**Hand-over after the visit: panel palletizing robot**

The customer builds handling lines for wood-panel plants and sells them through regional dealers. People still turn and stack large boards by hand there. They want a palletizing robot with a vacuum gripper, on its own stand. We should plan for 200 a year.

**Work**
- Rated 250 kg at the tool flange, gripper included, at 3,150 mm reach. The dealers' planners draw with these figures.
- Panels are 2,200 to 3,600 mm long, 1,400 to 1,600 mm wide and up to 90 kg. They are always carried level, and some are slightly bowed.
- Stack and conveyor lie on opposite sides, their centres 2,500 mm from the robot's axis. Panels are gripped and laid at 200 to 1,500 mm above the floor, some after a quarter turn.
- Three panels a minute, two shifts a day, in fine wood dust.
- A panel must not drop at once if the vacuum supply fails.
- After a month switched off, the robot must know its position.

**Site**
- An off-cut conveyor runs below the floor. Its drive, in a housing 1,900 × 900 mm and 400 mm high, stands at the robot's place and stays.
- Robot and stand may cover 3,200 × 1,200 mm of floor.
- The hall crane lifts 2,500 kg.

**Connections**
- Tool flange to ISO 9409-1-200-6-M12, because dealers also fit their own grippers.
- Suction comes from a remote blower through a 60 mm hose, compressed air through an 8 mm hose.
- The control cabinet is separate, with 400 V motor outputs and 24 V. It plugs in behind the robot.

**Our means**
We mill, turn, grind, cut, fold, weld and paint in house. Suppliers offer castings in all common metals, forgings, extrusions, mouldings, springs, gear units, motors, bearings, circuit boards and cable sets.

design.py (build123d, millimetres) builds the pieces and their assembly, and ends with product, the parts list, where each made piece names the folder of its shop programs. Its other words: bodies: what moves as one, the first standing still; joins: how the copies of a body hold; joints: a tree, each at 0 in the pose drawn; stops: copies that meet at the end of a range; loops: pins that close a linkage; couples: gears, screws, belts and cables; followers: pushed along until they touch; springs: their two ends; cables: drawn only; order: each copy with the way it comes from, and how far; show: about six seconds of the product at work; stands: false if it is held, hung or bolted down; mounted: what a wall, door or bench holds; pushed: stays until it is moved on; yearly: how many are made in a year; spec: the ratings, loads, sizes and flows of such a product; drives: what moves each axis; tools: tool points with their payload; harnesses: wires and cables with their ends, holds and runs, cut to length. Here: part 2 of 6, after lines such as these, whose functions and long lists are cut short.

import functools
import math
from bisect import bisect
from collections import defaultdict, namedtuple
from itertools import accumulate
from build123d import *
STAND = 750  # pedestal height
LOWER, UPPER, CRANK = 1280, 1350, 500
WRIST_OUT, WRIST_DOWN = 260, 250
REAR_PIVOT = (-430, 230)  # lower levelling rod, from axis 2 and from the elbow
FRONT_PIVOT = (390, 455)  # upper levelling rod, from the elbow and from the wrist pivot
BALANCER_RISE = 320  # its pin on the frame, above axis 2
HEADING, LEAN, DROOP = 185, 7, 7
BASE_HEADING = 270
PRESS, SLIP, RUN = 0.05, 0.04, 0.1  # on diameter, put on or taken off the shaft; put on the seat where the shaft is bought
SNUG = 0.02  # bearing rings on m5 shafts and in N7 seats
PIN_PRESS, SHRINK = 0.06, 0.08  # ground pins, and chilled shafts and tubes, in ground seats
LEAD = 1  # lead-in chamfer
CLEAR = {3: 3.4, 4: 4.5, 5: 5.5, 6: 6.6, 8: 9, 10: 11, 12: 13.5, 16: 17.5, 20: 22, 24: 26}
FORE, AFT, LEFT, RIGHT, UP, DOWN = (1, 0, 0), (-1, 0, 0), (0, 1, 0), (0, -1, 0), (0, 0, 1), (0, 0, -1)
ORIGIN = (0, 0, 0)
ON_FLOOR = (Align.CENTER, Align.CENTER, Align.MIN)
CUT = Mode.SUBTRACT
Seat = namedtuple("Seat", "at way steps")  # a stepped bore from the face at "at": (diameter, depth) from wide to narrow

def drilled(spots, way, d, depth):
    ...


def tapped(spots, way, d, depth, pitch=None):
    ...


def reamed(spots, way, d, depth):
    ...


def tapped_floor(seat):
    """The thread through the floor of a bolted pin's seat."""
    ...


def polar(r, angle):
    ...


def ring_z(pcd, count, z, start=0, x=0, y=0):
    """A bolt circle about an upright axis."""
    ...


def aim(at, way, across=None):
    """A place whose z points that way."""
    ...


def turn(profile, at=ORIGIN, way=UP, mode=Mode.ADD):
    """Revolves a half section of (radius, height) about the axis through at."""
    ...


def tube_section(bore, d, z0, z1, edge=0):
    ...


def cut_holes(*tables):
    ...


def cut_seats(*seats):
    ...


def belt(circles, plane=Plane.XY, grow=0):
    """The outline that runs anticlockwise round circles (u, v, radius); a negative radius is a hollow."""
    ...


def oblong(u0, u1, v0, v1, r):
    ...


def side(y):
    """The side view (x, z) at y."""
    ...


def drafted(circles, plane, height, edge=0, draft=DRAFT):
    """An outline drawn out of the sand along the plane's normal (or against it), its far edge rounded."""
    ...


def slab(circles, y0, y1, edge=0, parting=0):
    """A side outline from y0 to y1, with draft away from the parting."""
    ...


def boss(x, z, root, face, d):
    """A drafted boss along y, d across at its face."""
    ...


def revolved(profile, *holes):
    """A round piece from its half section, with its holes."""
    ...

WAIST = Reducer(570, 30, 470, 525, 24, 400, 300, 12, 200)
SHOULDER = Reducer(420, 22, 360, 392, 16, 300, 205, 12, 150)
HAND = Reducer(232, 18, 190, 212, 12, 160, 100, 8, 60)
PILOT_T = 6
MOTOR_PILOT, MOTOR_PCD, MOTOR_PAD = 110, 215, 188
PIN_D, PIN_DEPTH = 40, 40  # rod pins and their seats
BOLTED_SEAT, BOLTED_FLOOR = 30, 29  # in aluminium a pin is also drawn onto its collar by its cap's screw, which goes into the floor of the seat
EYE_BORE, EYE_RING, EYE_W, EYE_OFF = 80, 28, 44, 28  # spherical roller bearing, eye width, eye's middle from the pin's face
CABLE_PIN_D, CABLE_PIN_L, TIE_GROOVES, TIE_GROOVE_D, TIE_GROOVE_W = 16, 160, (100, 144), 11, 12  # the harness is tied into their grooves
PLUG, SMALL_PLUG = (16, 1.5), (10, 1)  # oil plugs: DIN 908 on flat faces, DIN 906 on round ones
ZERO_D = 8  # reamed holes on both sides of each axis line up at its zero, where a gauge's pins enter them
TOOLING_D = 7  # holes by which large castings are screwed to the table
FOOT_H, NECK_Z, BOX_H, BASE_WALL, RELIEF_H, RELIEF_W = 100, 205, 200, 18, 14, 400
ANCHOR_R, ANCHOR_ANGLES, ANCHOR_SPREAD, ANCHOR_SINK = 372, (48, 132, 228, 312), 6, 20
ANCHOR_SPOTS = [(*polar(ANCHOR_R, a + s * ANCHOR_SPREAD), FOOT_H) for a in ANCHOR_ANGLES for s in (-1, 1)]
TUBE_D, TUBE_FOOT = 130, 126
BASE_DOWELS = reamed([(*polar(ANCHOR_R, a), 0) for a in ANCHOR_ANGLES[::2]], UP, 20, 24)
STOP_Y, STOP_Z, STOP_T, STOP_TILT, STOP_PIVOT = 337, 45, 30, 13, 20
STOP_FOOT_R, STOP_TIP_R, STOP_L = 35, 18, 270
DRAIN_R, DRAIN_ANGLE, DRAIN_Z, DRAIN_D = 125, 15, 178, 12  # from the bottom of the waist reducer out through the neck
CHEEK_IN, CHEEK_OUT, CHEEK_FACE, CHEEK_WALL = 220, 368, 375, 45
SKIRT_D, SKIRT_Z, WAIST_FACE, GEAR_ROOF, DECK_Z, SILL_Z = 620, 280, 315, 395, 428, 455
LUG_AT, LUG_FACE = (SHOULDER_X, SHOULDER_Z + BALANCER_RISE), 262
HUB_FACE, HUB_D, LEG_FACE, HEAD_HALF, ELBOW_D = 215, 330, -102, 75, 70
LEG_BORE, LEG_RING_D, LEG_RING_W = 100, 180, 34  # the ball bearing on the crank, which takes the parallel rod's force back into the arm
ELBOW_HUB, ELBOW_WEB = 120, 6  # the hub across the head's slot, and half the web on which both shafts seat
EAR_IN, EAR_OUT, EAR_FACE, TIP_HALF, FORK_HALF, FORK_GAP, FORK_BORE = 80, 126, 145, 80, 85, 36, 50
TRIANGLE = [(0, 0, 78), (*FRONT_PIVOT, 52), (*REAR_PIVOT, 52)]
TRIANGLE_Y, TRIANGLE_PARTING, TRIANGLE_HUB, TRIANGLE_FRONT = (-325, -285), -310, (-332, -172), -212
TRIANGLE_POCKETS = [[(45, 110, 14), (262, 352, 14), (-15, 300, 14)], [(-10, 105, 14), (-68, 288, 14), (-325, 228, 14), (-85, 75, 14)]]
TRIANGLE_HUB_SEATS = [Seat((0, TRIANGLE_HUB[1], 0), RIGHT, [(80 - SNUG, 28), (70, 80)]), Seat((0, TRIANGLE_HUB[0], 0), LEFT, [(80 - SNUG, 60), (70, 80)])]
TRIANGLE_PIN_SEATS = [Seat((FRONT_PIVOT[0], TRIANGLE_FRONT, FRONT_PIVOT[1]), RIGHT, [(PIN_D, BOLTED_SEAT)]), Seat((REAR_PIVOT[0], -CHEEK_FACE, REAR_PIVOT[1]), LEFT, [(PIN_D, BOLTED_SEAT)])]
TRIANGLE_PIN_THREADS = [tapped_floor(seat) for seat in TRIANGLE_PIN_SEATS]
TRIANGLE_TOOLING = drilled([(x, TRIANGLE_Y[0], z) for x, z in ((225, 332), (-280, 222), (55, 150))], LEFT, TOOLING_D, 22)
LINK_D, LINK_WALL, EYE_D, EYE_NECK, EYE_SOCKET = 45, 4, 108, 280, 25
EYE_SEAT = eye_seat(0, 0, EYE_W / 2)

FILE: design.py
EYE_SHANK = [(0, 40), (20, 40), (21, 70), (27, 150), (28, EYE_NECK - 32), (32, EYE_NECK - 26), (32, EYE_NECK), (0, EYE_NECK)]
EYE_TUBE_SEAT = Seat((0, 0, EYE_NECK), DOWN, [(LINK_D + 0.2, EYE_SOCKET)])


@functools.cache
def triangle_skin():
    with BuildPart() as skin:
        add(slab(TRIANGLE, *TRIANGLE_Y, 8, TRIANGLE_PARTING))
        for pocket in TRIANGLE_POCKETS:
            add(drafted([(x, z, r + 2) for x, z, r in pocket], side(TRIANGLE_Y[1] + 1), 24, 6, 3), mode=CUT)
        for face in TRIANGLE_HUB:
            boss(0, 0, TRIANGLE_PARTING, face, 118)
        boss(*FRONT_PIVOT, TRIANGLE_PARTING, TRIANGLE_FRONT, 78)
        boss(*REAR_PIVOT, TRIANGLE_PARTING, -CHEEK_FACE, 78)
    return skin.part


@functools.cache
def triangle_room():
    """Cored holes behind the floors of the pins' seats."""
    behind = BOLTED_SEAT + BOLTED_FLOOR
    spans = ((TRIANGLE_Y[0] - 10, TRIANGLE_FRONT - behind), (behind - CHEEK_FACE, TRIANGLE_Y[1] + 25))
    return [slab([(*pivot, 16)], *span, parting=TRIANGLE_PARTING) for pivot, span in zip((FRONT_PIVOT, REAR_PIVOT), spans)]


def make_triangle():
    with BuildPart() as triangle:
        add(triangle_skin())
        add(triangle_room(), mode=CUT)
        cut_seats(*TRIANGLE_HUB_SEATS, *TRIANGLE_PIN_SEATS)
        cut_holes(TRIANGLE_TOOLING, *TRIANGLE_PIN_THREADS)
    return triangle.part


def eye_ring():
    for s in (1, -1):
        boss(0, 0, 0, s * EYE_W / 2, EYE_D)


@functools.cache
def rod_eye_skin():
    with BuildPart() as skin:
        eye_ring()
        turn(EYE_SHANK)
    return skin.part


def make_rod_eye():
    with BuildPart() as eye:
        add(rod_eye_skin())
        cut_seats(EYE_SEAT, EYE_TUBE_SEAT)
    return eye.part


def link_tube_section(centres):
    return tube_section(LINK_D - 2 * LINK_WALL, LINK_D, EYE_NECK - EYE_SOCKET, centres - EYE_NECK + EYE_SOCKET)


def make_lower_link_tube():
    return revolved(link_tube_section(LOWER))


def make_upper_link_tube():
    return revolved(link_tube_section(UPPER))


# ---------------------------------------------------------------- wrist housing
WRIST_IN, WRIST_OUTER, WRIST_FACE, HORN_FACE = 85, 138, 145, TRIANGLE_FRONT + 2 * EYE_OFF
DRUM_D, DRUM_LOW, DRUM_TOP = 250, -182, -122
WRIST_LEFT = [(0, 0, 66), (185, -135, 40), (290, -140, 35), (150, -45, 30)]
WRIST_RIGHT = [(0, 0, 66), (185, -135, 40), (335, -135, 40), (*FRONT_PIVOT, 52), (95, 95, -45)]
HORN_POCKET = [(205, -95, 18), (315, -95, 18), (362, 320, 16), (205, 40, 18)]
MAST_X, MAST_BOLTS = 365, (240, 370)
MAST_FACE, HORN_STEP = 97, 200  # the horn steps back so that the upper arm passes it at the end of axis 3
WRIST_PIN_SEATS = [Seat((0, s * WRIST_FACE, 0), (0, -s, 0), [(60, WRIST_FACE - WRIST_IN + 1)]) for s in (1, -1)]
WRIST_HORN_SEAT = Seat((FRONT_PIVOT[0], HORN_FACE, FRONT_PIVOT[1]), LEFT, [(PIN_D, BOLTED_SEAT)])
WRIST_HORN_THREAD = tapped_floor(WRIST_HORN_SEAT)
WRIST_DRUM_SEAT = Seat((WRIST_OUT, 0, DRUM_LOW), UP, [(HAND.body + RUN, 80)])
WRIST_REDUCER = tapped(ring_z(HAND.case_pcd, HAND.case_count, DRUM_LOW, 15, WRIST_OUT), UP, 8, 20)
WRIST_MAST = tapped([(MAST_X, -MAST_FACE, z) for z in MAST_BOLTS], RIGHT, 10, 21)
WRIST_CABLE_PIN = reamed([(230, 111, -52)], DOWN, CABLE_PIN_D, 34)
WRIST_TOOLING = [drilled([(x, -WRIST_OUTER, z) for x, z in ((75, -10), (300, -60), (385, 385))], LEFT, TOOLING_D, 55), drilled([(75, WRIST_OUTER, -10)], RIGHT, TOOLING_D, 55)]
WRIST_HOLES = [WRIST_REDUCER, WRIST_HORN_THREAD, WRIST_MAST, WRIST_CABLE_PIN, reamed([(WRIST_OUT + DRUM_D / 2, 0, DRUM_LOW + 20)], AFT, ZERO_D, 12)]


@functools.cache
def wrist_skin():
    with BuildPart() as skin:
        turn(tube_section(0, DRUM_D, DRUM_LOW, DRUM_TOP), (WRIST_OUT, 0, 0))
        add(slab([(170, -148, 20), (250, -150, 20), (112, -104, 14)], -WRIST_IN - 10, WRIST_IN + 10))
        add(slab(WRIST_LEFT, WRIST_IN, WRIST_OUTER, 12))
        add(slab(WRIST_RIGHT, -WRIST_OUTER, -WRIST_IN, 12))
        add(drafted(HORN_POCKET, side(-WRIST_OUTER - 1), -9, 5, 12), mode=CUT)
        extrude(belt(oblong(-MAST_FACE, 0, HORN_STEP, 600, 8), Plane.YZ), 500, dir=FORE, mode=CUT)
        for s in (1, -1):
            boss(0, 0, s * 110, s * WRIST_FACE, 102)
        boss(*FRONT_PIVOT, -110, HORN_FACE, 74)
    return skin.part


def make_wrist_housing():
    with BuildPart() as housing:
        add(wrist_skin())
        cut_seats(WRIST_DRUM_SEAT, WRIST_HORN_SEAT, *WRIST_PIN_SEATS)
        cut_holes(*WRIST_TOOLING, *WRIST_HOLES)
    return housing.part


# ---------------------------------------------------------------- standard parts
CAP_HEADS = {3: (5.5, 2.5), 4: (7, 3), 5: (8.5, 4), 6: (10, 5), 8: (13, 6), 10: (16, 8), 12: (18, 10), 16: (24, 14), 20: (30, 17)}  # ISO 4762: head, key
WASHERS = {8: (8.4, 21, 4), 10: (10.5, 20, 2), 12: (13, 24, 2.5), 24: (25, 44, 4)}  # ISO 7089, and DIN 7349 for M8: bore, outside, thickness
# bore, outside, width, kind, grams
BEARINGS = {"6003": (17, 35, 10, "ball", 40), "6204": (20, 47, 14, "ball", 110), "6205": (25, 52, 15, "ball", 130), "6206": (30, 62, 16, "ball", 200),
            "6012": (60, 95, 18, "ball", 420), "6220": (LEG_BORE, LEG_RING_D, LEG_RING_W, "ball", 3150), "32010": (50, 80, 20, "taper roller", 380),
            "32014": (70, 110, 25, "taper roller", 840), "BS2-2208": (PIN_D, EYE_BORE, EYE_RING, "spherical roller", 570)}
CORD, GROOVE_W, GROOVE_DEPTH = 3, 4, 2.3  # O-rings and their face grooves
NUT_LIP = 4.5  # 8 mm T-slot
LOCK_NUT_T, TAPER_PLUG_L = 4, 8


def hexagon(across, z0, z1, mode=Mode.ADD):
    corners = ring_z(across / math.cos(math.radians(30)), 6, z0)
    extrude(Face(Wire.make_polygon(corners)), z1 - z0, dir=UP, mode=mode)


def make_cap_screw(d, length):
    head, key = CAP_HEADS[d]
    with BuildPart() as screw:
        turn([(0, -length), (d / 2, -length, 0.6), (d / 2, 0), (head / 2, 0), (head / 2, d, d / 10), (0, d)])
        hexagon(key, 0.45 * d, d, CUT)
    return screw.part


def make_hex_bolt(length):
    with BuildPart() as bolt:  # ISO 4017 M24
        turn([(0, -length), (12, -length, 0.6), (12, 0), (0, 0)])
        hexagon(36, 0, 15)
    return bolt.part


def make_washer(d=24):
    bore, outside, t = WASHERS[d]
    return revolved(tube_section(bore, outside, 0, t))


def make_stop_nut():
    with BuildPart() as nut:  # ISO 7040 M12
        hexagon(18, 0, 10.8)
        turn([(0, 10.8), (8.45, 10.8), (7.2, 14.4), (0, 14.4)])
        Cylinder(6, 40, mode=CUT)
    return nut.part


def make_lock_nut(d, across):
    with BuildPart() as nut:
        hexagon(across, 0, LOCK_NUT_T)
        Cylinder(d / 2, 4 * LOCK_NUT_T, mode=CUT)
    return nut.part


def make_circlip(inside, outside, t, gap):
    with BuildPart() as clip:  # of even width
        turn(tube_section(inside, outside, 0, t))
        with Locations((outside / 2, 0, 0)):
            Box(outside / 2, gap, 4 * t, mode=CUT)
        cut_holes(drilled([(*polar((inside + outside) / 4, s * math.degrees((gap + 8) / inside)), t) for s in (-1, 1)], DOWN, 2.5, t + 1))
    return clip.part


def make_dowel(d, length):
    return revolved(tube_section(0, d, 0, length, d / 10))  # ISO 2338


DIAMOND_LAND, DIAMOND_PLAY = 2, 0.06  # lands 2 wide on a head 0.06 under size take up 0.17 either way in the distance of two holes


def make_diamond_pin(d, length):
    """Half its length is a round shank; the head touches its hole only on two lands, which lie along y."""
    shank, r, waist = (d + PRESS) / 2, (d - DIAMOND_PLAY) / 2, d / 3
    apex = math.sqrt(r ** 2 - DIAMOND_LAND ** 2 / 4) * waist / (waist - DIAMOND_LAND / 2)
    with BuildPart() as pin:
        turn([(0, 0), (shank, 0, d / 10), (shank, length / 2), (r, length / 2), (r, length, d / 10), (0, length)])
        with BuildSketch(Plane.XY.offset(length / 2)):
            Circle(d)
            Polygon((waist, 0), (0, apex), (-waist, 0), (0, -apex), align=None, mode=CUT)
        extrude(amount=length / 2, mode=CUT)
    return pin.part


def make_slot_nut():
    with BuildPart() as nut:
        with BuildSketch(Plane.YZ):
            Polygon((-6.75, 0), (-6.75, -4), (-4.35, -6.4), (4.35, -6.4), (6.75, -4), (6.75, 0), (3.9, 0), (3.9, 1.2), (-3.9, 1.2), (-3.9, 0), align=None)
        extrude(amount=11, both=True)
        Cylinder(4, 20, mode=CUT)
    return nut.part


def raceway(code, gap):
    """Where the inner ring with its rollers meets the outer ring, from z = 0 up."""
    bore, d, width, kind, _ = BEARINGS[code]
    shares = {"ball": [(0.32, 0), (0.32, 0.25), (0.72, 0.35), (0.72, 0.65), (0.32, 0.75), (0.32, 1)], "taper roller": [(0.45, 0), (0.8, 0.8), (0.45, 0.85), (0.45, 1)],
              "spherical roller": [(0.5, 0), (0.72, 0.15), (0.82, 0.5), (0.72, 0.85), (0.5, 1)]}[kind]
    return [(bore / 2 + r * (d - bore) / 2 + gap, z * width) for r, z in shares]


def make_inner_ring(code):
    bore, _, width = BEARINGS[code][:3]
    return revolved([(bore / 2, width, 0.5), (bore / 2, 0, 0.5), *raceway(code, 0)])


def make_outer_ring(code):
    _, d, width = BEARINGS[code][:3]
    return revolved([(d / 2, width, 0.5), (d / 2, 0, 0.5), *raceway(code, 0.05)])


def make_lip_seal(bore, d, width):
    lip = bore / 2 + 2
    return revolved([(lip, 0), (d / 2, 0, 0.5), (d / 2, width), (d / 2 - 2, width), (d / 2 - 2, 2), (lip + 1.5, 2), (lip + 1.5, width - 1), (bore / 2, width - 1), (bore / 2, width - 2)])


def make_o_ring(bore):
    with BuildPart() as ring:
        Torus((bore + CORD) / 2, CORD / 2)
    return ring.part


def o_ring_groove(bore, z, way):
    middle = bore + CORD
    turn(tube_section(middle - GROOVE_W, middle + GROOVE_W, 0, GROOVE_DEPTH), (0, 0, z), way, CUT)


def make_oil_plug():
    with BuildPart() as plug:
        turn([(0, -12), (8, -12, 0.8), (8, 0), (10.5, 0), (10.5, 4, 0.5), (0, 4)])
        hexagon(8, -3.5, 4, CUT)
    return plug.part


def make_taper_plug(d=PLUG[0]):
    with BuildPart() as plug:
        turn(tube_section(0, d, -TAPER_PLUG_L, 0, 0.6))
        hexagon(d / 2, -4, 0, CUT)
    return plug.part


# ---------------------------------------------------------------- servo motors
Servo = namedtuple("Servo", "name square flats corners pilot pcd bolt tie tie_pcd bore air winding stack shaft key front rear seal brake brake_key gear_d gear_l")  # winding: gap to the flange, height of the coil ends, length of the core
MAIN = Servo("Main", 180, 170, 192, MOTOR_PILOT, MOTOR_PCD, 12, 6, 171, 156, 116, (3, 9, 102), (22, 134, 20, 102, 12), (28, 50), (8, 7, 4, 32), "6206", "6205", 47, (122, 42), (8, 7, 4, 22), 42, 89)
SMALL = Servo("Wrist", 142, 126, 142, 80, 165, 8, 5, 126, 110, 72, (3, 9, 58), (18, 90, 16, 85, 10), (19, 38), (6, 6, 3.5, 25), "6204", "6003", 35, (84, 32), (5, 5, 3, 20), 30, 70)
SPIGOT_T, MOTOR_PILOT_T, SEAL_W, RESOLVER_L, RESOLVER_BORE, SOCKET_OFF, SOCKET_BACK, LEAD_HOLE = 4, 5, 7, 18, 12, 19, 20, 10
POWER_THREAD, SIGNAL_THREAD = (20, 1.5), (16, 1.5)
EARTH_ANGLE, EARTH_RING_T = 65, 1  # the earth screw on the shield, and the terminal under it
WAVE_H = 2  # fitted height of the wave spring behind the sliding rear bearing
REGISTER_T, REGISTER_DEPTH, RESOLVER_PILOT = 2.5, 3, 40  # h6 pilots in H7 recesses centre the brake on the shield and the resolver on the brake
SENSOR_ANGLE, SENSOR_HOLE = -22, 5  # the way of the winding's thermistor leads through the shield


def levels(m):
    """From the mounting face: back of flange, housing, shield, brake housing and lid."""
    return list(accumulate(m.stack))


def octagon(m):
    a, b = m.flats / 2, m.corners / math.sqrt(2) - m.flats / 2
    return [(a, -b), (a, b), (b, a), (-b, a), (-a, b), (-a, -b), (-b, -a), (b, -a)]


def flange_outline(m):
    return oblong(-m.square / 2, m.square / 2, -m.square / 2, m.square / 2, 14)


def ties(m, z):
    return ring_z(m.tie_pcd, 4, z, 45)


def brake_bolts(m, z):
    return ring_z(m.brake[0] - 14, 3, z, 90)


def flange_seats(m):
    _, d, width = BEARINGS[m.front][:3]
    return [Seat((0, 0, m.stack[0] + SPIGOT_T), DOWN, [(d - SNUG, width), (m.seal, m.stack[0] + SPIGOT_T + MOTOR_PILOT_T + 1)])]


def flange_sinks(m):
    return [Seat(spot, UP, [(CAP_HEADS[m.tie][0] + 1, m.tie + 1)]) for spot in ties(m, 0)]


def flange_holes(m):
    return [drilled(ring_z(m.pcd, 4, m.stack[0], 45), DOWN, CLEAR[m.bolt], m.stack[0] + 1), drilled(ties(m, m.stack[0]), DOWN, CLEAR[m.tie], m.stack[0] + 1)]


def make_motor_flange(m=MAIN):
    with BuildPart() as flange:
        extrude(belt(flange_outline(m)), m.stack[0], dir=UP)
        turn([(0, -MOTOR_PILOT_T), (m.pilot / 2 - RUN / 2, -MOTOR_PILOT_T, LEAD), (m.pilot / 2 - RUN / 2, 0), (0, 0)])
        turn([(0, 0), (m.bore / 2 - RUN / 2, 0), (m.bore / 2 - RUN / 2, SPIGOT_T, LEAD), (0, SPIGOT_T)], (0, 0, m.stack[0]))
        o_ring_groove(m.pilot + 10, 0, UP)
        cut_seats(*flange_seats(m), *flange_sinks(m))
        cut_holes(*flange_holes(m))
    return flange.part


def housing_seats(m, length):
    return [Seat((0, 0, length), DOWN, [(m.bore, length / 2 + 1)]), Seat(ORIGIN, UP, [(m.bore, length / 2 + 1)])]


def stator_housing_holes(m):
    return [tapped(ties(m, 0), UP, m.tie, 18), tapped(ties(m, m.stack[1]), DOWN, m.tie, 18)]


def brake_housing_holes(m):
    z = m.stack[3] - SOCKET_BACK
    return [drilled(ties(m, end), way, CLEAR[m.tie], m.stack[3] / 2 + 1) for end, way in ((0, UP), (m.stack[3], DOWN))] + [
        tapped([(m.flats / 2, y, z)], AFT, d, 21, pitch) for y, (d, pitch) in ((SOCKET_OFF, POWER_THREAD), (-SOCKET_OFF, SIGNAL_THREAD))]


def motor_housing(m, length, holes):
    with BuildPart() as housing:
        with BuildSketch():
            Polygon(*octagon(m), align=None)
        extrude(amount=length)
        cut_seats(*housing_seats(m, length))
        cut_holes(*holes)
    return housing.part


def make_stator_housing(m=MAIN):
    return motor_housing(m, m.stack[1], stator_housing_holes(m))


def make_brake_housing(m=MAIN):
    return motor_housing(m, m.stack[3], brake_housing_holes(m))


def shield_seats(m):
    _, d, width = BEARINGS[m.rear][:3]
    return [Seat((0, 0, -SPIGOT_T), UP, [(d + SNUG, width + WAVE_H), (d - 7, m.stack[2] + SPIGOT_T + 1)])]


def brake_pilot(m):
    return BEARINGS[m.rear][1] + 8


def brake_register(m):
    return Seat((0, 0, m.stack[2]), DOWN, [(brake_pilot(m) + SNUG, REGISTER_DEPTH)])


def lead_way(m):
    return m.bore / 2 - LEAD_HOLE / 2 - 3


def shield_earth(m):
    return tapped([(*polar(lead_way(m) + 1, EARTH_ANGLE), m.stack[2])], DOWN, 4, 9)


def shield_holes(m):
    t = m.stack[2]
    return [drilled(ties(m, t), DOWN, CLEAR[m.tie], t + 1), drilled([(lead_way(m), 0, t)], DOWN, LEAD_HOLE, t + SPIGOT_T + 1), tapped(brake_bolts(m, t), DOWN, m.tie, t + SPIGOT_T + 2), shield_earth(m),
            drilled([(*polar(lead_way(m), SENSOR_ANGLE), t)], DOWN, SENSOR_HOLE, t + SPIGOT_T + 1)]


def make_motor_shield(m=MAIN):
    with BuildPart() as shield:
        with BuildSketch():
            Polygon(*octagon(m), align=None)
        extrude(amount=m.stack[2])
        turn([(0, 0), (m.bore / 2 - RUN / 2, 0), (m.bore / 2 - RUN / 2, SPIGOT_T, LEAD), (0, SPIGOT_T)], way=DOWN)
        cut_seats(*shield_seats(m), brake_register(m))
        cut_holes(*shield_holes(m))
    return shield.part


LID_EDGE = 3


def lid_holes(m):
    return [drilled(ties(m, m.stack[4]), DOWN, CLEAR[m.tie], m.stack[4] + 1)]


def make_motor_lid(m=MAIN):
    with BuildPart() as lid:
        with BuildSketch():
            Polygon(*octagon(m), align=None)
        extrude(amount=m.stack[4])
        chamfer(lid.edges().group_by(Axis.Z)[-1], LID_EDGE)
        cut_holes(*lid_holes(m))
    return lid.part


def brake_bore(m):
    return BEARINGS[m.rear][0] - 2


def rotor_bore(m):
    return BEARINGS[m.front][0] + 6


def shaft_seats(m):
    """Ground radii: for the front and the rear bearing (k5), the rotor, the brake's hub and the resolver."""
    return [d / 2 for d in (BEARINGS[m.front][0] + SNUG / 2, BEARINGS[m.rear][0] + SNUG / 2, rotor_bore(m) + PRESS, brake_bore(m) + SNUG, RESOLVER_BORE - SLIP)]


def motor_shaft_section(m):
    (a, b, c), (front, rear, rotor, brake, resolver) = levels(m)[:3], shaft_seats(m)
    end = c + m.brake[1]
    return [(0, -m.shaft[1]), (m.shaft[0] / 2, -m.shaft[1], 1), (m.shaft[0] / 2, -8), (front, -6), (front, a + SPIGOT_T), (rotor, a + SPIGOT_T, 0.5), (rotor, b - SPIGOT_T, 0.5),
            (rear, b - SPIGOT_T), (rear, c, 0.3), (brake, c), (brake, end, 0.5), (resolver, end), (resolver, end + RESOLVER_L, 0.5), (0, end + RESOLVER_L)]


def motor_shaft_hole(m):
    return tapped([(0, 0, -m.shaft[1])], UP, m.key[0], 2 * m.key[0])


def keyways(m):
    """DIN 6885, for the input gear and for the brake's hub: each floor with its key."""
    return [(Plane((d / 2 - key[2], 0, z), x_dir=UP, z_dir=FORE), key) for d, z, key in ((m.shaft[0], -m.shaft[1] / 2 - 4, m.key), (brake_bore(m), levels(m)[2] + 14, m.brake_key))]


def make_motor_shaft(m=MAIN):
    with BuildPart() as shaft:
        turn(motor_shaft_section(m))
        cut_holes(motor_shaft_hole(m))
        for floor, key in keyways(m):
            with BuildSketch(floor):
                SlotOverall(key[3], key[0])
            extrude(amount=key[1], mode=CUT)
    return shaft.part


def make_key(sizes=MAIN.key):
    with BuildPart() as key:
        with BuildSketch():
            SlotOverall(sizes[3], sizes[0])
        extrude(amount=sizes[1])
    return key.part


def hub_keyway(key, r, z, length):
    with Locations((r, 0, z)):
        Box(2 * (key[1] - key[2]) + 0.6, key[0], length, align=ON_FLOOR, mode=CUT)


def make_wave_washer(m=MAIN):
    d = BEARINGS[m.rear][1]
    return revolved(tube_section(d - 8, d - 0.5, 0, WAVE_H))  # 3.5 high when free; the room that its waves fill


def stator_levels(m):
    """From the front of the housing: start of the winding, both ends of the core, end of the winding."""
    gap, head, core = m.winding
    return list(accumulate((SPIGOT_T + gap, head, core, head)))


def make_stator(m=MAIN):
    r, air, (low, front, back, high) = m.bore / 2 - RUN, m.air / 2 + 0.7, stator_levels(m)
    return revolved([(air + 3, low, 3), (r - 4, low, 3), (r - 4, front), (r, front), (r, back), (r - 4, back), (r - 4, high, 3), (air + 3, high, 3),
                     (air + 3, back), (air, back), (air, front), (air + 3, front)])


def make_rotor(m=MAIN):
    return revolved(tube_section(rotor_bore(m), m.air, *stator_levels(m)[1:3], 0.5))


def resolver_bolts(z):
    return ring_z(48, 2, z)


def brake_threads(m):
    return tapped(resolver_bolts(m.brake[1]), DOWN, 3, 8)


def make_brake(m=MAIN):
    r, high, hub = m.brake[0] / 2, m.brake[1], brake_bore(m) / 2 + 6
    pilot = [(hub, -REGISTER_T), (brake_pilot(m) / 2, -REGISTER_T, 0.3), (brake_pilot(m) / 2, 0)]
    recess = [((RESOLVER_PILOT + SNUG) / 2, high, 0.3), ((RESOLVER_PILOT + SNUG) / 2, high - REGISTER_DEPTH), (hub, high - REGISTER_DEPTH)]
    return revolved([*pilot, (r, 0), (r, high, 1), *recess, (hub, 12), (r - 13, 12), (r - 13, 5), (hub, 5)], drilled(brake_bolts(m, high), DOWN, CLEAR[m.tie], high + 1), brake_threads(m))


def make_brake_disc(m=MAIN):
    r, bore = m.brake[0] / 2 - 14, brake_bore(m) / 2
    with BuildPart() as disc:
        turn([(bore, 0, 0.5), (bore + 5, 0), (bore + 5, 5.1), (r, 5.1), (r, 11.9), (bore + 5, 11.9), (bore + 5, 25), (bore, 25)])
        hub_keyway(m.brake_key, bore, 0, 25)
    return disc.part


def make_resolver_stator():
    r = RESOLVER_PILOT / 2
    return revolved([(13, -REGISTER_T), (r, -REGISTER_T, 0.3), (r, 0), (28, 0), (28, 3), (r, 3), (r, RESOLVER_L), (13, RESOLVER_L)], drilled(resolver_bolts(3), DOWN, CLEAR[3], 4))


def make_resolver_rotor():
    return revolved(tube_section(RESOLVER_BORE, 25, 0, RESOLVER_L - 1, 0.5))


def make_socket(thread, d, high, plug_d, plug_in):
    """A round panel socket: the thread points to -z, the mouth is at z = high."""
    with BuildPart() as socket:
        turn([(0, -9), (thread / 2, -9, 0.6), (thread / 2, 0), (d / 2, 0), (d / 2, high, 0.5), (plug_d / 2, high), (plug_d / 2, high - plug_in), (1, high - plug_in), (1, high - 2), (0, high - 2)])
        hexagon(thread + 4, 0, 4)
    return socket.part


M23_HIGH, M12_HIGH = 22, 15


def make_m23_socket():
    return make_socket(POWER_THREAD[0], 23, M23_HIGH, 20, 12)


def make_m12_socket():
    return make_socket(SIGNAL_THREAD[0], 12, M12_HIGH, 9, 9)


# ---------------------------------------------------------------- cycloidal reducers, gear covers and tool flange
def main_bearing(r, z0, z1, gap=0):
    """Where a reducer's carrier runs in its case."""
    return [(r + gap, z0), (r + gap, z0 + 10 - gap), (r + 8 + gap, z0 + 18 - gap), (r + 8 + gap, z1 - 18 + gap), (r + gap, z1 - 10 + gap), (r + gap, z1)]


WAIST_H, WAIST_SINK, WAIST_SEAT = 140, 22, WAIST_FACE - NECK_Z
SHOULDER_L, SHOULDER_HEADS, COVER_SPIGOT, COVER_RING = CHEEK_FACE - HUB_FACE, -28, 244, 255
WAIST_FOOT_RING, WAIST_CASE_RING, HUB_RINGS = 345, 485, (165, COVER_RING)  # keep in the oil that creeps along pilots and bolts
COVER_D, COVER_RIM, COVER_BOSS, COVER_T, COVER_DEEP, COVER_PCD = 330, 14, 270, 23, 12, 296
HAND_TOP, HAND_FACE, FLANGE_D, FLANGE_SINK = 62, -40, 250, 12
FLANGE_T = WRIST_DOWN + DRUM_LOW + HAND_FACE
SHOULDER_COVER = tapped(ring_z(COVER_PCD, 8, SHOULDER.flange_t, 22.5), DOWN, 10, 19)
HAND_MOTOR = tapped(ring_z(SMALL.pcd, 4, HAND_TOP, 45), DOWN, SMALL.bolt, 16)
HAND_OUTPUT = tapped(ring_z(HAND.output_pcd, HAND.output_count, HAND_FACE), UP, 10, 22)
HAND_OIL = [tapped([spot], way, SMALL_PLUG[0], 29, SMALL_PLUG[1]) for spot, way in (((0, 78, HAND_TOP), DOWN), ((HAND.flange / 2, 0, -HAND.flange_t / 2), AFT))]  # fill and drain
COVER_SEAT = Seat((0, 0, COVER_T), DOWN, [(MOTOR_PILOT, COVER_T + COVER_DEEP + 1)])
COVER_BOLTS = drilled(ring_z(COVER_PCD, 8, COVER_RIM, 22.5), DOWN, CLEAR[10], COVER_RIM + 1)
COVER_MOTOR = tapped(ring_z(MOTOR_PCD, 4, COVER_T, 45), DOWN, MAIN.bolt, 21)
COVER_OIL = tapped(ring_z(210, 2, COVER_T), DOWN, PLUG[0], COVER_T + COVER_DEEP + 3, PLUG[1])
# ISO 9409-1-200-6-M12
FLANGE_SECTION = [(62.5, 0, 1), (FLANGE_D / 2, 0, 1.5), (FLANGE_D / 2, FLANGE_T, 1.5), (HAND.pilot / 2, FLANGE_T, 1), (HAND.pilot / 2, FLANGE_SINK), (62.5, FLANGE_SINK)]
FLANGE_TOOL = tapped(ring_z(200, 6, 0, 30), UP, 12, FLANGE_T + 4)
FLANGE_DOWELS = reamed(ring_z(200, 2, 0), UP, 12, 16)
FLANGE_HOLES = [FLANGE_TOOL, FLANGE_DOWELS, drilled(ring_z(HAND.output_pcd, HAND.output_count, FLANGE_T), DOWN, CLEAR[10], FLANGE_T - FLANGE_SINK + 1), reamed([(-FLANGE_D / 2, 0, FLANGE_T / 2)], FORE, ZERO_D, 10)]


def carrier(section, reducer, top, heads, face, rings, *oil_ways):
    with BuildPart() as part:
        turn(section)
        for bore in rings:
            o_ring_groove(bore, face, UP)
        spots, bolt = ring_z(reducer.output_pcd, reducer.output_count, heads), 20 if reducer is WAIST else 16
        with Locations(*spots):
            Cylinder(CAP_HEADS[bolt][0] / 2 + 1, top - heads, align=ON_FLOOR, mode=CUT)
        cut_holes(drilled(spots, DOWN, CLEAR[bolt], 150), *oil_ways)
    return part.part


def case_holes(reducer, z, d):
    return drilled(ring_z(reducer.case_pcd, reducer.case_count, z, 0 if reducer is SHOULDER else 180 / reducer.case_count), DOWN, CLEAR[d], reducer.flange_t + 1)


def make_waist_carrier():
    r = WAIST.output / 2
    return carrier([(70, -PILOT_T), (WAIST.pilot / 2, -PILOT_T, 1), (WAIST.pilot / 2, 0), (r, 0), *main_bearing(r, 7, WAIST_H)[1:], (85.05, WAIST_H), (85.05, 110), (70, 110)], WAIST, WAIST_H, WAIST_H - WAIST_SINK, 0, [WAIST_FOOT_RING],
                   drilled([(*polar(DRAIN_R, DRAIN_ANGLE), 0)], UP, DRAIN_D, WAIST_H))


def make_waist_case():
    r, low = WAIST.body / 2, WAIST_SEAT - WAIST.flange_t
    with BuildPart() as case:
        turn([(185, WAIST_H + 0.5), (185, WAIST_H + 5), (206, WAIST_H + 5), (206, WAIST_H - 4), (r, WAIST_H - 4, 1), (r, WAIST_SEAT), (WAIST.flange / 2, WAIST_SEAT, 1), (WAIST.flange / 2, low, 1), (r, low), (r, 7, 4),
              *main_bearing(WAIST.output / 2, 7, WAIST_H, 0.05)[:-1], (WAIST.output / 2 + 0.05, WAIST_H + 0.5)])
        o_ring_groove(WAIST_CASE_RING, WAIST_SEAT, DOWN)
        cut_holes(case_holes(WAIST, WAIST_SEAT, 12))
    return case.part


def make_centre_gear():
    return revolved([(70, 110.05), (85, 110.05), (85, 146), (110, 146), (110, 155), (172, 155), (172, 146), (189.5, 146), (189.5, 176), (172, 176), (172, 167), (70, 167)],
                    drilled(ring_z(WAIST.output_pcd, WAIST.output_count, 167), DOWN, 36, 13))


def make_shoulder_carrier():
    r, pilot = SHOULDER.output / 2, SHOULDER.pilot / 2
    return carrier([(0, -SHOULDER_L - PILOT_T), (pilot, -SHOULDER_L - PILOT_T, 1), (pilot, -SHOULDER_L), (r, -SHOULDER_L, 1), *main_bearing(r, -143, -6)[1:], (22.5, -6), (22.5, -62), (0, -62)], SHOULDER, -6, SHOULDER_HEADS, -SHOULDER_L, HUB_RINGS)


def make_shoulder_case():
    r, t = SHOULDER.body / 2, SHOULDER.flange_t
    with BuildPart() as case:
        turn([(SHOULDER.output / 2 + 0.05, -5), (COVER_SPIGOT / 2, -5), (COVER_SPIGOT / 2, t, 1), (SHOULDER.flange / 2, t, 2), (SHOULDER.flange / 2, 0), (r, 0), (r, -143, 2), *main_bearing(SHOULDER.output / 2, -143, -6, 0.05)[:-1]])
        o_ring_groove(COVER_RING, t, DOWN)
        cut_holes(case_holes(SHOULDER, t, 12), SHOULDER_COVER)
    return case.part


def make_hand_carrier():
    r, pilot = HAND.output / 2, HAND.pilot / 2
    return revolved([(0, HAND_FACE - PILOT_T), (pilot, HAND_FACE - PILOT_T, 1), (pilot, HAND_FACE), (r, HAND_FACE, 1), *main_bearing(r, -32, 24)[1:], (16.5, 24), (16.5, -20), (0, -20)], HAND_OUTPUT)


def make_hand_case():
    r, t = HAND.body / 2, HAND.flange_t
    return revolved([(HAND.output / 2 + 0.05, 34), (SMALL.pilot / 2, 34), (SMALL.pilot / 2, HAND_TOP, 1), (r, HAND_TOP, 1), (r, 0), (HAND.flange / 2, 0), (HAND.flange / 2, -t, 1), (r, -t), (r, -32, 1),
                     *main_bearing(HAND.output / 2, -32, 24, 0.05)[:-1]], case_holes(HAND, 0, 8), HAND_MOTOR, *HAND_OIL)


def make_input_gear(m, pinion_d):
    with BuildPart() as gear:
        turn([(m.shaft[0] / 2, -8, 0.5), (m.gear_d / 2, -8), (m.gear_d / 2, 28 - m.gear_l), (pinion_d / 2, 28 - m.gear_l), (pinion_d / 2, -m.gear_l, 1), (CLEAR[m.key[0]] / 2, -m.gear_l),
              (CLEAR[m.key[0]] / 2, -m.shaft[1]), (m.shaft[0] / 2, -m.shaft[1])])
        hub_keyway(m.key, m.shaft[0] / 2, -m.shaft[1], m.shaft[1])
    return gear.part

def cover_section(stock=0):
    spigot = (COVER_SPIGOT - RUN) / 2
    under = [(0, -COVER_DEEP - stock), (spigot + stock, -COVER_DEEP - stock), (spigot + stock + 1, -stock)] if stock else [(0, -COVER_DEEP), (spigot, -COVER_DEEP, LEAD), (spigot, 0)]
    return under + [(COVER_D / 2, -stock), (COVER_D / 2 - 0.6, COVER_RIM + stock), (COVER_BOSS / 2 + stock, COVER_RIM + stock), (COVER_BOSS / 2 + stock / 2, COVER_T + stock), (0, COVER_T + stock)]


def make_gear_cover():
    with BuildPart() as cover:
        turn(cover_section())
        cut_seats(COVER_SEAT)
        cut_holes(COVER_BOLTS, COVER_MOTOR, COVER_OIL)
    return cover.part


CABLE_TUBE = [(58, -30, 2), ((TUBE_FOOT + SHRINK) / 2, -30, 1), ((TUBE_FOOT + SHRINK) / 2, 0), (TUBE_D / 2, 0), (TUBE_D / 2, 232, 2), (58, 232, 2)]


def make_cable_tube():
    return revolved(CABLE_TUBE)


def make_tool_flange():
    return revolved(FLANGE_SECTION, *FLANGE_HOLES)


# ---------------------------------------------------------------- pivot shafts, pins and caps
BALANCER_Y, ELBOW_BEARING, ELBOW_NUT, ELBOW_NECK = LUG_FACE + EYE_OFF, 100, (125, 137), 60
ELBOW_THREAD = {"male": True, "d": ELBOW_D, "pitch": 2, "from": [0, 0, ELBOW_NUT[1]], "to": [0, 0, ELBOW_NUT[0] - 3]}
# Both elbow shafts are shrunk in until they seat on the head's web, and an M20 screw through the right one draws them together on it.
TIE_HEAD, TIE_SINK, ELBOW_TIE = 222, 32, tapped([(0, 0, ELBOW_WEB)], UP, 20, 37)
ELBOW_ROOT = [((ELBOW_D + SHRINK) / 2, ELBOW_WEB, 1.5), ((ELBOW_D + SHRINK) / 2, HEAD_HALF + 2), ((ELBOW_D + SNUG) / 2, HEAD_HALF + 3), ((ELBOW_D + SNUG) / 2, ELBOW_NUT[0] - 5),
              (ELBOW_D / 2, ELBOW_NUT[0] - 4), (ELBOW_D / 2, ELBOW_NUT[1], 1.5), (ELBOW_NECK / 2, ELBOW_NUT[1])]
CAP_D, CAP_T, CAP_GRIP, CAP_GAP = 96, 17, 8, 0.5


def elbow_shaft_section(d, shoulder):
    return ELBOW_ROOT + [(ELBOW_NECK / 2, shoulder, 1), ((d + SNUG) / 2, shoulder)]


def link_pin_section(depth, bore=0):
    seat, journal, collar, end = (PIN_D + PIN_PRESS) / 2, (PIN_D + SNUG) / 2, EYE_OFF - EYE_RING / 2, EYE_OFF + EYE_RING / 2 - CAP_GAP
    return [(bore / 2, -depth), (seat, -depth, 1), (seat, 0), (26, 0, 0.5), (26, collar, 0.5), (journal, collar), (journal, end, 1), (bore / 2, end)]


def cap_thread(section):
    return tapped([(0, 0, section[-1][1])], DOWN, 12, 26)


BALANCER_END, TRIANGLE_D, TRIANGLE_NUT = BALANCER_Y + EYE_RING / 2 - CAP_GAP, BEARINGS["32010"][0], (292, 303)
BALANCER_SHAFT = [(0, ELBOW_WEB), *elbow_shaft_section(PIN_D, BALANCER_Y - EYE_RING / 2), ((PIN_D + SNUG) / 2, BALANCER_END, 1), (0, BALANCER_END)]
TRIANGLE_SHOULDER, UNDERCUT_D, UNDERCUT_W, UNDERCUT_SKIM = 180, 48, 4, 0.3  # a round undercut forms the shoulder, where the levelling rods bend the shaft most
TRIANGLE_SHAFT = [(CLEAR[20] / 2, ELBOW_WEB), *elbow_shaft_section(TRIANGLE_D, TRIANGLE_SHOULDER + UNDERCUT_SKIM), ((TRIANGLE_D + SNUG) / 2, TRIANGLE_NUT[0] - 4), (TRIANGLE_D / 2, TRIANGLE_NUT[0] - 3), (TRIANGLE_D / 2, TRIANGLE_NUT[1], 1),
                  (TIE_SINK / 2, TRIANGLE_NUT[1]), (TIE_SINK / 2, TIE_HEAD), (CLEAR[20] / 2, TIE_HEAD)]
TRIANGLE_THREAD = {"male": True, "d": TRIANGLE_D, "pitch": 1.5, "from": [0, 0, TRIANGLE_NUT[1]], "to": [0, 0, TRIANGLE_NUT[0] - 2]}
HUB_CAP = [(0, -12), (40 + SNUG, -12, 1), (40 + SNUG, 0), (CAP_D / 2, 0, 0.5), (CAP_D / 2, 7.5, 1.5), (33, 7.5), (33, 10, 1), (0, 10)]  # closes the triangle's hub on its grease
LINK_PIN, BOLTED_PIN = link_pin_section(PIN_DEPTH), link_pin_section(BOLTED_SEAT - 2, CLEAR[12])
PIVOT_CAP = [(CLEAR[12] / 2, 0), (29, 0, 0.5), (29, 10), (CAP_D / 2, 10, 0.5), (CAP_D / 2, CAP_T - 2.5, 1.5), (33, CAP_T - 2.5), (33, CAP_T, 1), (10, CAP_T, 0.5), (10, CAP_GRIP), (CLEAR[12] / 2, CAP_GRIP)]
Axle = namedtuple("Axle", "head seat journal half rings")  # a pin and its sleeve, each pressed into one side of a fork, clamp the inner rings
FORK_AXLE, WRIST_AXLE = Axle(80, FORK_BORE, PIN_D + SNUG, FORK_HALF, EYE_RING / 2), Axle(120, 60, 50 + SNUG, WRIST_FACE, 72)
AXLE_HEAD, AXLE_NOSE, AXLE_SINK = 10, 25, 17
AXLE_GAP = 0.2  # under the sleeve's head, so that the screw clamps the rings and not the fork
BEARING_SPACER = (51, 60, 69)  # between a pair of taper bearings, ground to the length that sets their preload: bore, ends, and the belly that centres it until the pin is in
WRIST_SPACER_L = 2 * (WRIST_AXLE.rings - BEARINGS["32010"][2])
TRIANGLE_SPACER_L = TRIANGLE_HUB[1] - TRIANGLE_HUB[0] - sum(seat.steps[0][1] for seat in TRIANGLE_HUB_SEATS)


def axle_section(a):
    seat = (a.seat + PIN_PRESS) / 2
    return [(0, -a.half - AXLE_HEAD), (a.head / 2, -a.half - AXLE_HEAD, 3), (a.head / 2, -a.half, 0.5), (seat, -a.half), (seat, -a.rings, 1), (a.journal / 2, -a.rings), (a.journal / 2, a.rings + AXLE_NOSE, 1), (0, a.rings + AXLE_NOSE)]


def axle_thread(a):
    return tapped([(0, 0, a.rings + AXLE_NOSE)], DOWN, 16, 36)


def sleeve_section(a):
    seat, bore, top, floor = (a.seat + PIN_PRESS) / 2, (a.journal + SLIP) / 2, a.half + AXLE_HEAD, a.rings + AXLE_NOSE + 1
    return [(bore, a.rings, 0.5), (seat, a.rings, 1), (seat, a.half + AXLE_GAP), (a.head / 2, a.half + AXLE_GAP, 0.5), (a.head / 2, top, 3), (13, top, 0.5), (13, top - AXLE_SINK), (CLEAR[16] / 2, top - AXLE_SINK), (CLEAR[16] / 2, floor), (bore, floor)]


def make_balancer_shaft():
    return revolved(BALANCER_SHAFT, cap_thread(BALANCER_SHAFT), ELBOW_TIE)


def make_triangle_shaft():
    with BuildPart() as shaft:
        turn(TRIANGLE_SHAFT)
        with BuildSketch(Plane.XZ):
            with Locations((ELBOW_NECK / 2, TRIANGLE_SHOULDER + UNDERCUT_W / 2)):
                SlotOverall(ELBOW_NECK - UNDERCUT_D, UNDERCUT_W)
        revolve(axis=Axis.Z, mode=CUT)
    return shaft.part


def make_link_pin():
    return revolved(LINK_PIN, cap_thread(LINK_PIN))


def make_bolted_link_pin():
    return revolved(BOLTED_PIN)


def make_pivot_cap():
    return revolved(PIVOT_CAP)


def make_axle(a=FORK_AXLE):
    return revolved(axle_section(a), axle_thread(a))


def make_axle_sleeve(a=FORK_AXLE):
    return revolved(sleeve_section(a))


def spacer_section(low, high):
    bore, end, belly = (d / 2 for d in BEARING_SPACER)
    return [(bore, low, LEAD), (end, low), (belly, low + 10), (belly, high - 10), (end, high), (bore, high, LEAD)]


def make_bearing_spacer(length=WRIST_SPACER_L):
    return revolved(spacer_section(0, length))


def make_hub_cap():
    return revolved(HUB_CAP)


def make_bearing_nut(d=ELBOW_D, outside=92, span=ELBOW_NUT):
    with BuildPart() as nut:  # DIN 981
        turn(tube_section(d, outside, 0, span[1] - span[0], 0.5))
        turn(tube_section(outside - 7, outside + 2, -1, 2), mode=CUT)
        with PolarLocations(outside / 2, 4):
            Box(7, 8, 30, mode=CUT)
    return nut.part


# ---------------------------------------------------------------- balancer, hanging from its upper eye
BARREL_D, BARREL_WALL, BARREL_TOP, BARREL_L = 210, 6, -95, 770
BARREL_BORE, BARREL_LOW = BARREL_D - 2 * BARREL_WALL + 0.4, BARREL_TOP - BARREL_L  # honed out
PISTON_ROD_D, PISTON_ROD_FOOT, PISTON_ROD_L, PISTON_T, GLAND_IN, GLAND_T, GUIDE_T = 50, 62, 760, 25, 28, 14, 12
BALANCER_L = math.hypot(LOWER * math.sin(math.radians(LEAN)), LOWER * math.cos(math.radians(LEAN)) - BALANCER_RISE)
BALANCER_LEAN = math.degrees(math.acos((LOWER * math.cos(math.radians(LEAN)) - BALANCER_RISE) / BALANCER_L))
PISTON_Z, SPRING_FLOOR = PISTON_ROD_FOOT + PISTON_ROD_L - BALANCER_L - 4, BARREL_LOW + GLAND_IN
SPRING_FITTED, SPRING_FREE = PISTON_Z - SPRING_FLOOR - GUIDE_T, 900
OUTER_SPRING, INNER_SPRING = (18, 192, 13.5), (14, 148, 17.5)  # wire, outside diameter, working coils; peeled 54SiCr6 bar, shot-peened and pre-set, ends ground, coiled right and left so that they don't mesh, and drawn as tubes
MANDREL_BORE, MANDREL_SEAT, MANDREL_PRESS, MANDREL_D, MANDREL_L = 90, 94, 0.16, 117, 280  # stands on the gland, inside the inner spring, which would buckle without it
MANDREL_FOOT_D, MANDREL_FOOT_T = 146, 4  # the inner spring stands on this flange and holds the mandrel down
INNER_FITTED = SPRING_FITTED - MANDREL_FOOT_T
GUIDE_PLAY = 1.2  # on diameter: room for the acetal to grow in a warm barrel
SPRING_MANDREL = [(MANDREL_SEAT / 2, 0, 1), (MANDREL_FOOT_D / 2, 0, 0.5), (MANDREL_FOOT_D / 2, MANDREL_FOOT_T, 0.5), (MANDREL_D / 2, MANDREL_FOOT_T, 1),
                  (MANDREL_D / 2, MANDREL_L - 25), (MANDREL_D / 2 - 6, MANDREL_L), (MANDREL_BORE / 2, MANDREL_L), (MANDREL_BORE / 2, 19), (MANDREL_SEAT / 2, 17)]
BARREL_HOLES = [drilled([(*polar(BARREL_D / 2, a), BARREL_LOW + 15)], (*polar(-1, a), 0), 10.5, BARREL_WALL + 1) for a in range(30, 390, 60)]
BARREL_GREASE = tapped([(*polar(BARREL_D / 2, 125), BARREL_LOW + z) for z in (190, 315)], (*polar(-1, 125), 0), SMALL_PLUG[0], BARREL_WALL + 2, SMALL_PLUG[1])
GLAND_HOLES = [tapped([(*polar(BARREL_BORE / 2, a), 15)], (*polar(-1, a), 0), 10, 18) for a in range(30, 390, 60)]
GLAND = [(30, -GLAND_T, 1), (BARREL_D / 2, -GLAND_T, 3), (BARREL_D / 2, 0), (BARREL_BORE / 2 - RUN, 0), (BARREL_BORE / 2 - RUN, GLAND_IN, 1),
         ((MANDREL_SEAT + MANDREL_PRESS) / 2, GLAND_IN), ((MANDREL_SEAT + MANDREL_PRESS) / 2, GLAND_IN + 15, 1), (30, GLAND_IN + 15, 1)]
WIPER_W = 7  # in the gland's bore below the bush, its lip outward
ROD_WIPER = [(26, WIPER_W - GLAND_T), (30, WIPER_W - GLAND_T), (30, -GLAND_T), (28, -GLAND_T), (26, -GLAND_T - 3), (PISTON_ROD_D / 2, -GLAND_T - 3), (PISTON_ROD_D / 2, -GLAND_T - 2), (26, 2 - GLAND_T)]
GLAND_BUSH = [(25.1, WIPER_W - GLAND_T, 1), (30 + PRESS / 2, WIPER_W - GLAND_T, 1), (30 + PRESS / 2, GLAND_IN + 15), (35, GLAND_IN + 15), (35, GLAND_IN + 20, 0.5), (25.1, GLAND_IN + 20, 1)]
PISTON = [(25.1, 0, 1), (97, 0, 1), (97, PISTON_T, 2), (12.5, PISTON_T, 0.5), (12.5, 4), (25.1, 4)]
SPRING_GUIDE = [(25.15, -50, 1), (MANDREL_D / 2 - 6, -50), (MANDREL_D / 2, -GUIDE_T), ((BARREL_BORE - GUIDE_PLAY) / 2, -GUIDE_T, 2), ((BARREL_BORE - GUIDE_PLAY) / 2, 0, 2), (25.15, 0, 1)]
PISTON_ROD_THREAD = tapped([(0, 0, PISTON_ROD_L)], DOWN, 24, 45)
HEAD_PLUGS = tapped([(x, 0, BARREL_TOP + 20) for x in (-80, 80)], DOWN, 12, 24)  # screws here hold the springs for service


@functools.cache
def balancer_head_skin():
    with BuildPart() as skin:
        add(slab([(0, 0, EYE_D / 2 + 1), (-48, BARREL_TOP + 18, 10), (48, BARREL_TOP + 18, 10)], -EYE_W / 2, EYE_W / 2))
        turn([(0, BARREL_TOP), (BARREL_D / 2, BARREL_TOP), (BARREL_D / 2, BARREL_TOP + 20, 5), (0, BARREL_TOP + 20)])
    return skin.part


def make_balancer_head():
    with BuildPart() as head:
        add(balancer_head_skin())
        cut_seats(EYE_SEAT)
        cut_holes(HEAD_PLUGS)
    return head.part


@functools.cache
def balancer_eye_skin():
    with BuildPart() as skin:
        eye_ring()
        turn([(0, 42), (19, 42), (21.5, 57), (21.5, PISTON_ROD_FOOT), (0, PISTON_ROD_FOOT)])
    return skin.part


def make_balancer_eye():
    with BuildPart() as eye:
        add(balancer_eye_skin())
        cut_seats(EYE_SEAT)
    return eye.part


def make_barrel():
    return revolved(tube_section(BARREL_BORE, BARREL_D, BARREL_LOW, BARREL_TOP), *BARREL_HOLES, BARREL_GREASE)


def make_gland():
    return revolved(GLAND, *GLAND_HOLES)


def make_gland_bush():
    return revolved(GLAND_BUSH)


def make_rod_wiper():
    return revolved(ROD_WIPER)


def make_piston():
    return revolved(PISTON)


def make_piston_rod():
    return revolved(tube_section(0, PISTON_ROD_D, 0, PISTON_ROD_L), PISTON_ROD_THREAD)


def make_spring_guide():
    return revolved(SPRING_GUIDE)


def make_spring_mandrel():
    return revolved(SPRING_MANDREL)


def make_spring(spring=OUTER_SPRING, fitted=SPRING_FITTED):
    return revolved(tube_section(spring[1] - 2 * spring[0], spring[1], 0, fitted))


def make_service_plug():
    return revolved([(0, -10), (6, -10, 0.6), (6, 0), (9, 0), (9, 3, 0.5), (0, 3)])


# ---------------------------------------------------------------- plates, sections and pipes
Plate = namedtuple("Plate", "outline thickness windows holes", defaults=((), ()))  # outline and windows run round circles
Hollow = namedtuple("Hollow", "w h wall length holes", defaults=((),))  # a box section along z
HOSE_BORE, PIPE_WALL, PIPE_BEND = 60, 3, 100
BARB_L, BEAD_D, BEAD_L = 45, 62, 7  # each spigot of the main line ends in a bead, behind which the clip draws the cuff tight
HOSE_TAIL = [(HOSE_BORE / 2 - PIPE_WALL, 0), (HOSE_BORE / 2, 0), (HOSE_BORE / 2, BARB_L - BEAD_L), (BEAD_D / 2, BARB_L - BEAD_L), (BEAD_D / 2, BARB_L, 2), (HOSE_BORE / 2 - PIPE_WALL, BARB_L)]


# Every cut edge is broken before coating: plates that fit the tumbler are tumbled, longer ones brushed, and sawn, milled and cast pieces deburred by hand.
TUMBLER_L, EDGE_BREAK = 300, 0.3


def make_plate(plate):
    with BuildPart() as piece:
        extrude(belt(plate.outline), plate.thickness, dir=UP)
        if plate.windows:
            extrude([belt(window) for window in plate.windows], plate.thickness, dir=UP, mode=CUT)
        if max(piece.part.bounding_box().size) > TUMBLER_L:
            chamfer(piece.edges().filter_by(Plane.XY), EDGE_BREAK)
        cut_holes(*plate.holes)
    return piece.part


def centred(w, h, r):
    return oblong(-w / 2, w / 2, -h / 2, h / 2, r)


def rounds(spots, d):
    return [[(spot[0], spot[1], d / 2)] for spot in spots]


def make_hollow(section):
    with BuildPart() as piece:
        with BuildSketch():
            Rectangle(section.w, section.h)
            Rectangle(section.w - 2 * section.wall, section.h - 2 * section.wall, mode=CUT)
        extrude(amount=section.length)
        cut_holes(*section.holes)
    return piece.part


def make_pipe(corners):
    with BuildPart() as pipe:
        with BuildLine() as path:
            FilletPolyline(*corners, radius=PIPE_BEND)
        with BuildSketch(Plane(corners[0], z_dir=Vector(corners[1]) - Vector(corners[0]))):
            Circle(HOSE_BORE / 2)
            Circle(HOSE_BORE / 2 - PIPE_WALL, mode=CUT)
        sweep(path=path.wire())
    return pipe.part


def pipe_ends(corners):
    """Places that look out of its first and its last end."""
    return [aim(tip, Vector(tip) - Vector(corner)) for tip, corner in (corners[:2], corners[:-3:-1])]


def make_hose_tail():
    return revolved(HOSE_TAIL)


# ---------------------------------------------------------------- pedestal, cable tray and hose post, in the floor's frame
DECK_W, DECK_ENDS, DECK_T, WEB_T, WEB_X, SOLE_T, LEG_L, ARCH_Z = 900, (-1600, 1160), 25, 10, 428, 20, 290, 455
SHIM_T = 5  # under each pair of the base's bolts; ground to suit the welded deck, so that the four lie in one plane within 0.1
DECK_TOP = STAND - SHIM_T
DECK_LOW, DECK_MIDDLE = DECK_TOP - DECK_T, sum(DECK_ENDS) / 2
POST_AT, POST_W, POST_H, POST_FOOT_T, GUSSET_T, BOOM_W, PIPE_TOP = (-130, 930), 150, 2880, 20, 10, 80, 3210
TRAY_L, TRAY_W, TRAY_H, TRAY_T, TRAY_BEND, TRAY_Z, TRAY_PITCH = 1200, 62, 52, 1.5, 2, DECK_TOP - 42, 100
TRAY_STARTS = (DECK_ENDS[1] - 20, DECK_ENDS[1] - 22 - TRAY_L)
TRAY_SLOTS, TRAY_SLOT, TRAY_SLOT_Z = [TRAY_PITCH * (k + 0.5) for k in range(TRAY_L // TRAY_PITCH)], (44, 18), 30
TRAY_FIXINGS = TRAY_SLOTS[1::3]


def on_deck(spots):
    """Places in the base's frame, on top of the pedestal."""
    return [(*tuple(Vector(spot).rotate(Axis.Z, BASE_HEADING))[:2], DECK_T) for spot in spots]


POST_BOLTS = [(x, y) for x in (-150, 150) for y in (-150, 150)]
DECK_BASE = tapped(on_deck(ANCHOR_SPOTS), DOWN, 24, DECK_T + 6)
DECK_DOWELS = reamed(on_deck(BASE_DOWELS.spots), DOWN, 20, DECK_T + 1)
DECK_POST = tapped([(POST_AT[0] + x, POST_AT[1] + y, DECK_T) for x, y in POST_BOLTS], DOWN, 16, DECK_T + 4)
DECK_TRAY = tapped([(-DECK_W / 2, start - u, TRAY_Z + TRAY_SLOT_Z - DECK_LOW) for start in TRAY_STARTS for u in TRAY_FIXINGS], FORE, 6, 14)
DECK = Plate(oblong(-DECK_W / 2, DECK_W / 2, *DECK_ENDS, 10), DECK_T, (), [DECK_BASE, DECK_DOWELS, DECK_POST, DECK_TRAY])
SHIM_BOLTS = [polar(ANCHOR_R, s * ANCHOR_SPREAD) for s in (-1, 1)]
SHIM = Plate(oblong(ANCHOR_R - 42, ANCHOR_R + 32, -80, 80, 20), SHIM_T, rounds(SHIM_BOLTS, CLEAR[24]) + rounds([(ANCHOR_R, 0)], 21))
STOP_PIN = Plate([(0, 0, STOP_FOOT_R), (0, STOP_L, STOP_TIP_R)], STOP_T, (), [drilled([(0, 0, STOP_T)], DOWN, STOP_PIVOT + 0.25, STOP_T + 1)])
WEB_HALF = (DECK_ENDS[1] - DECK_ENDS[0]) / 2 - 12
WEB_RIGHT = [(WEB_HALF - LEG_L - 110, ARCH_Z - 40, -40), (WEB_HALF - LEG_L - 40, ARCH_Z - 110, -40), (WEB_HALF - LEG_L + 2, SOLE_T + 2, 2), (WEB_HALF - 2, SOLE_T + 2, 2), (WEB_HALF - 2, DECK_LOW - 2, 2)]
WEB = Plate(WEB_RIGHT + [(-u, v, r) for u, v, r in WEB_RIGHT[::-1]], WEB_T)
LEG_PLATE = Plate(oblong(-WEB_X, WEB_X, SOLE_T, DECK_LOW, 2), WEB_T, [oblong(-220, 220, 200, 520, 60)])
RIB = Plate(oblong(-WEB_X, WEB_X, ARCH_Z + 15, DECK_LOW, 2), WEB_T)
SOLE = Plate(centred(1060, LEG_L + 40, 10), SOLE_T, rounds([(x, y) for x in (-488, 488) for y in (-110, 110)], 26))  # floor anchors
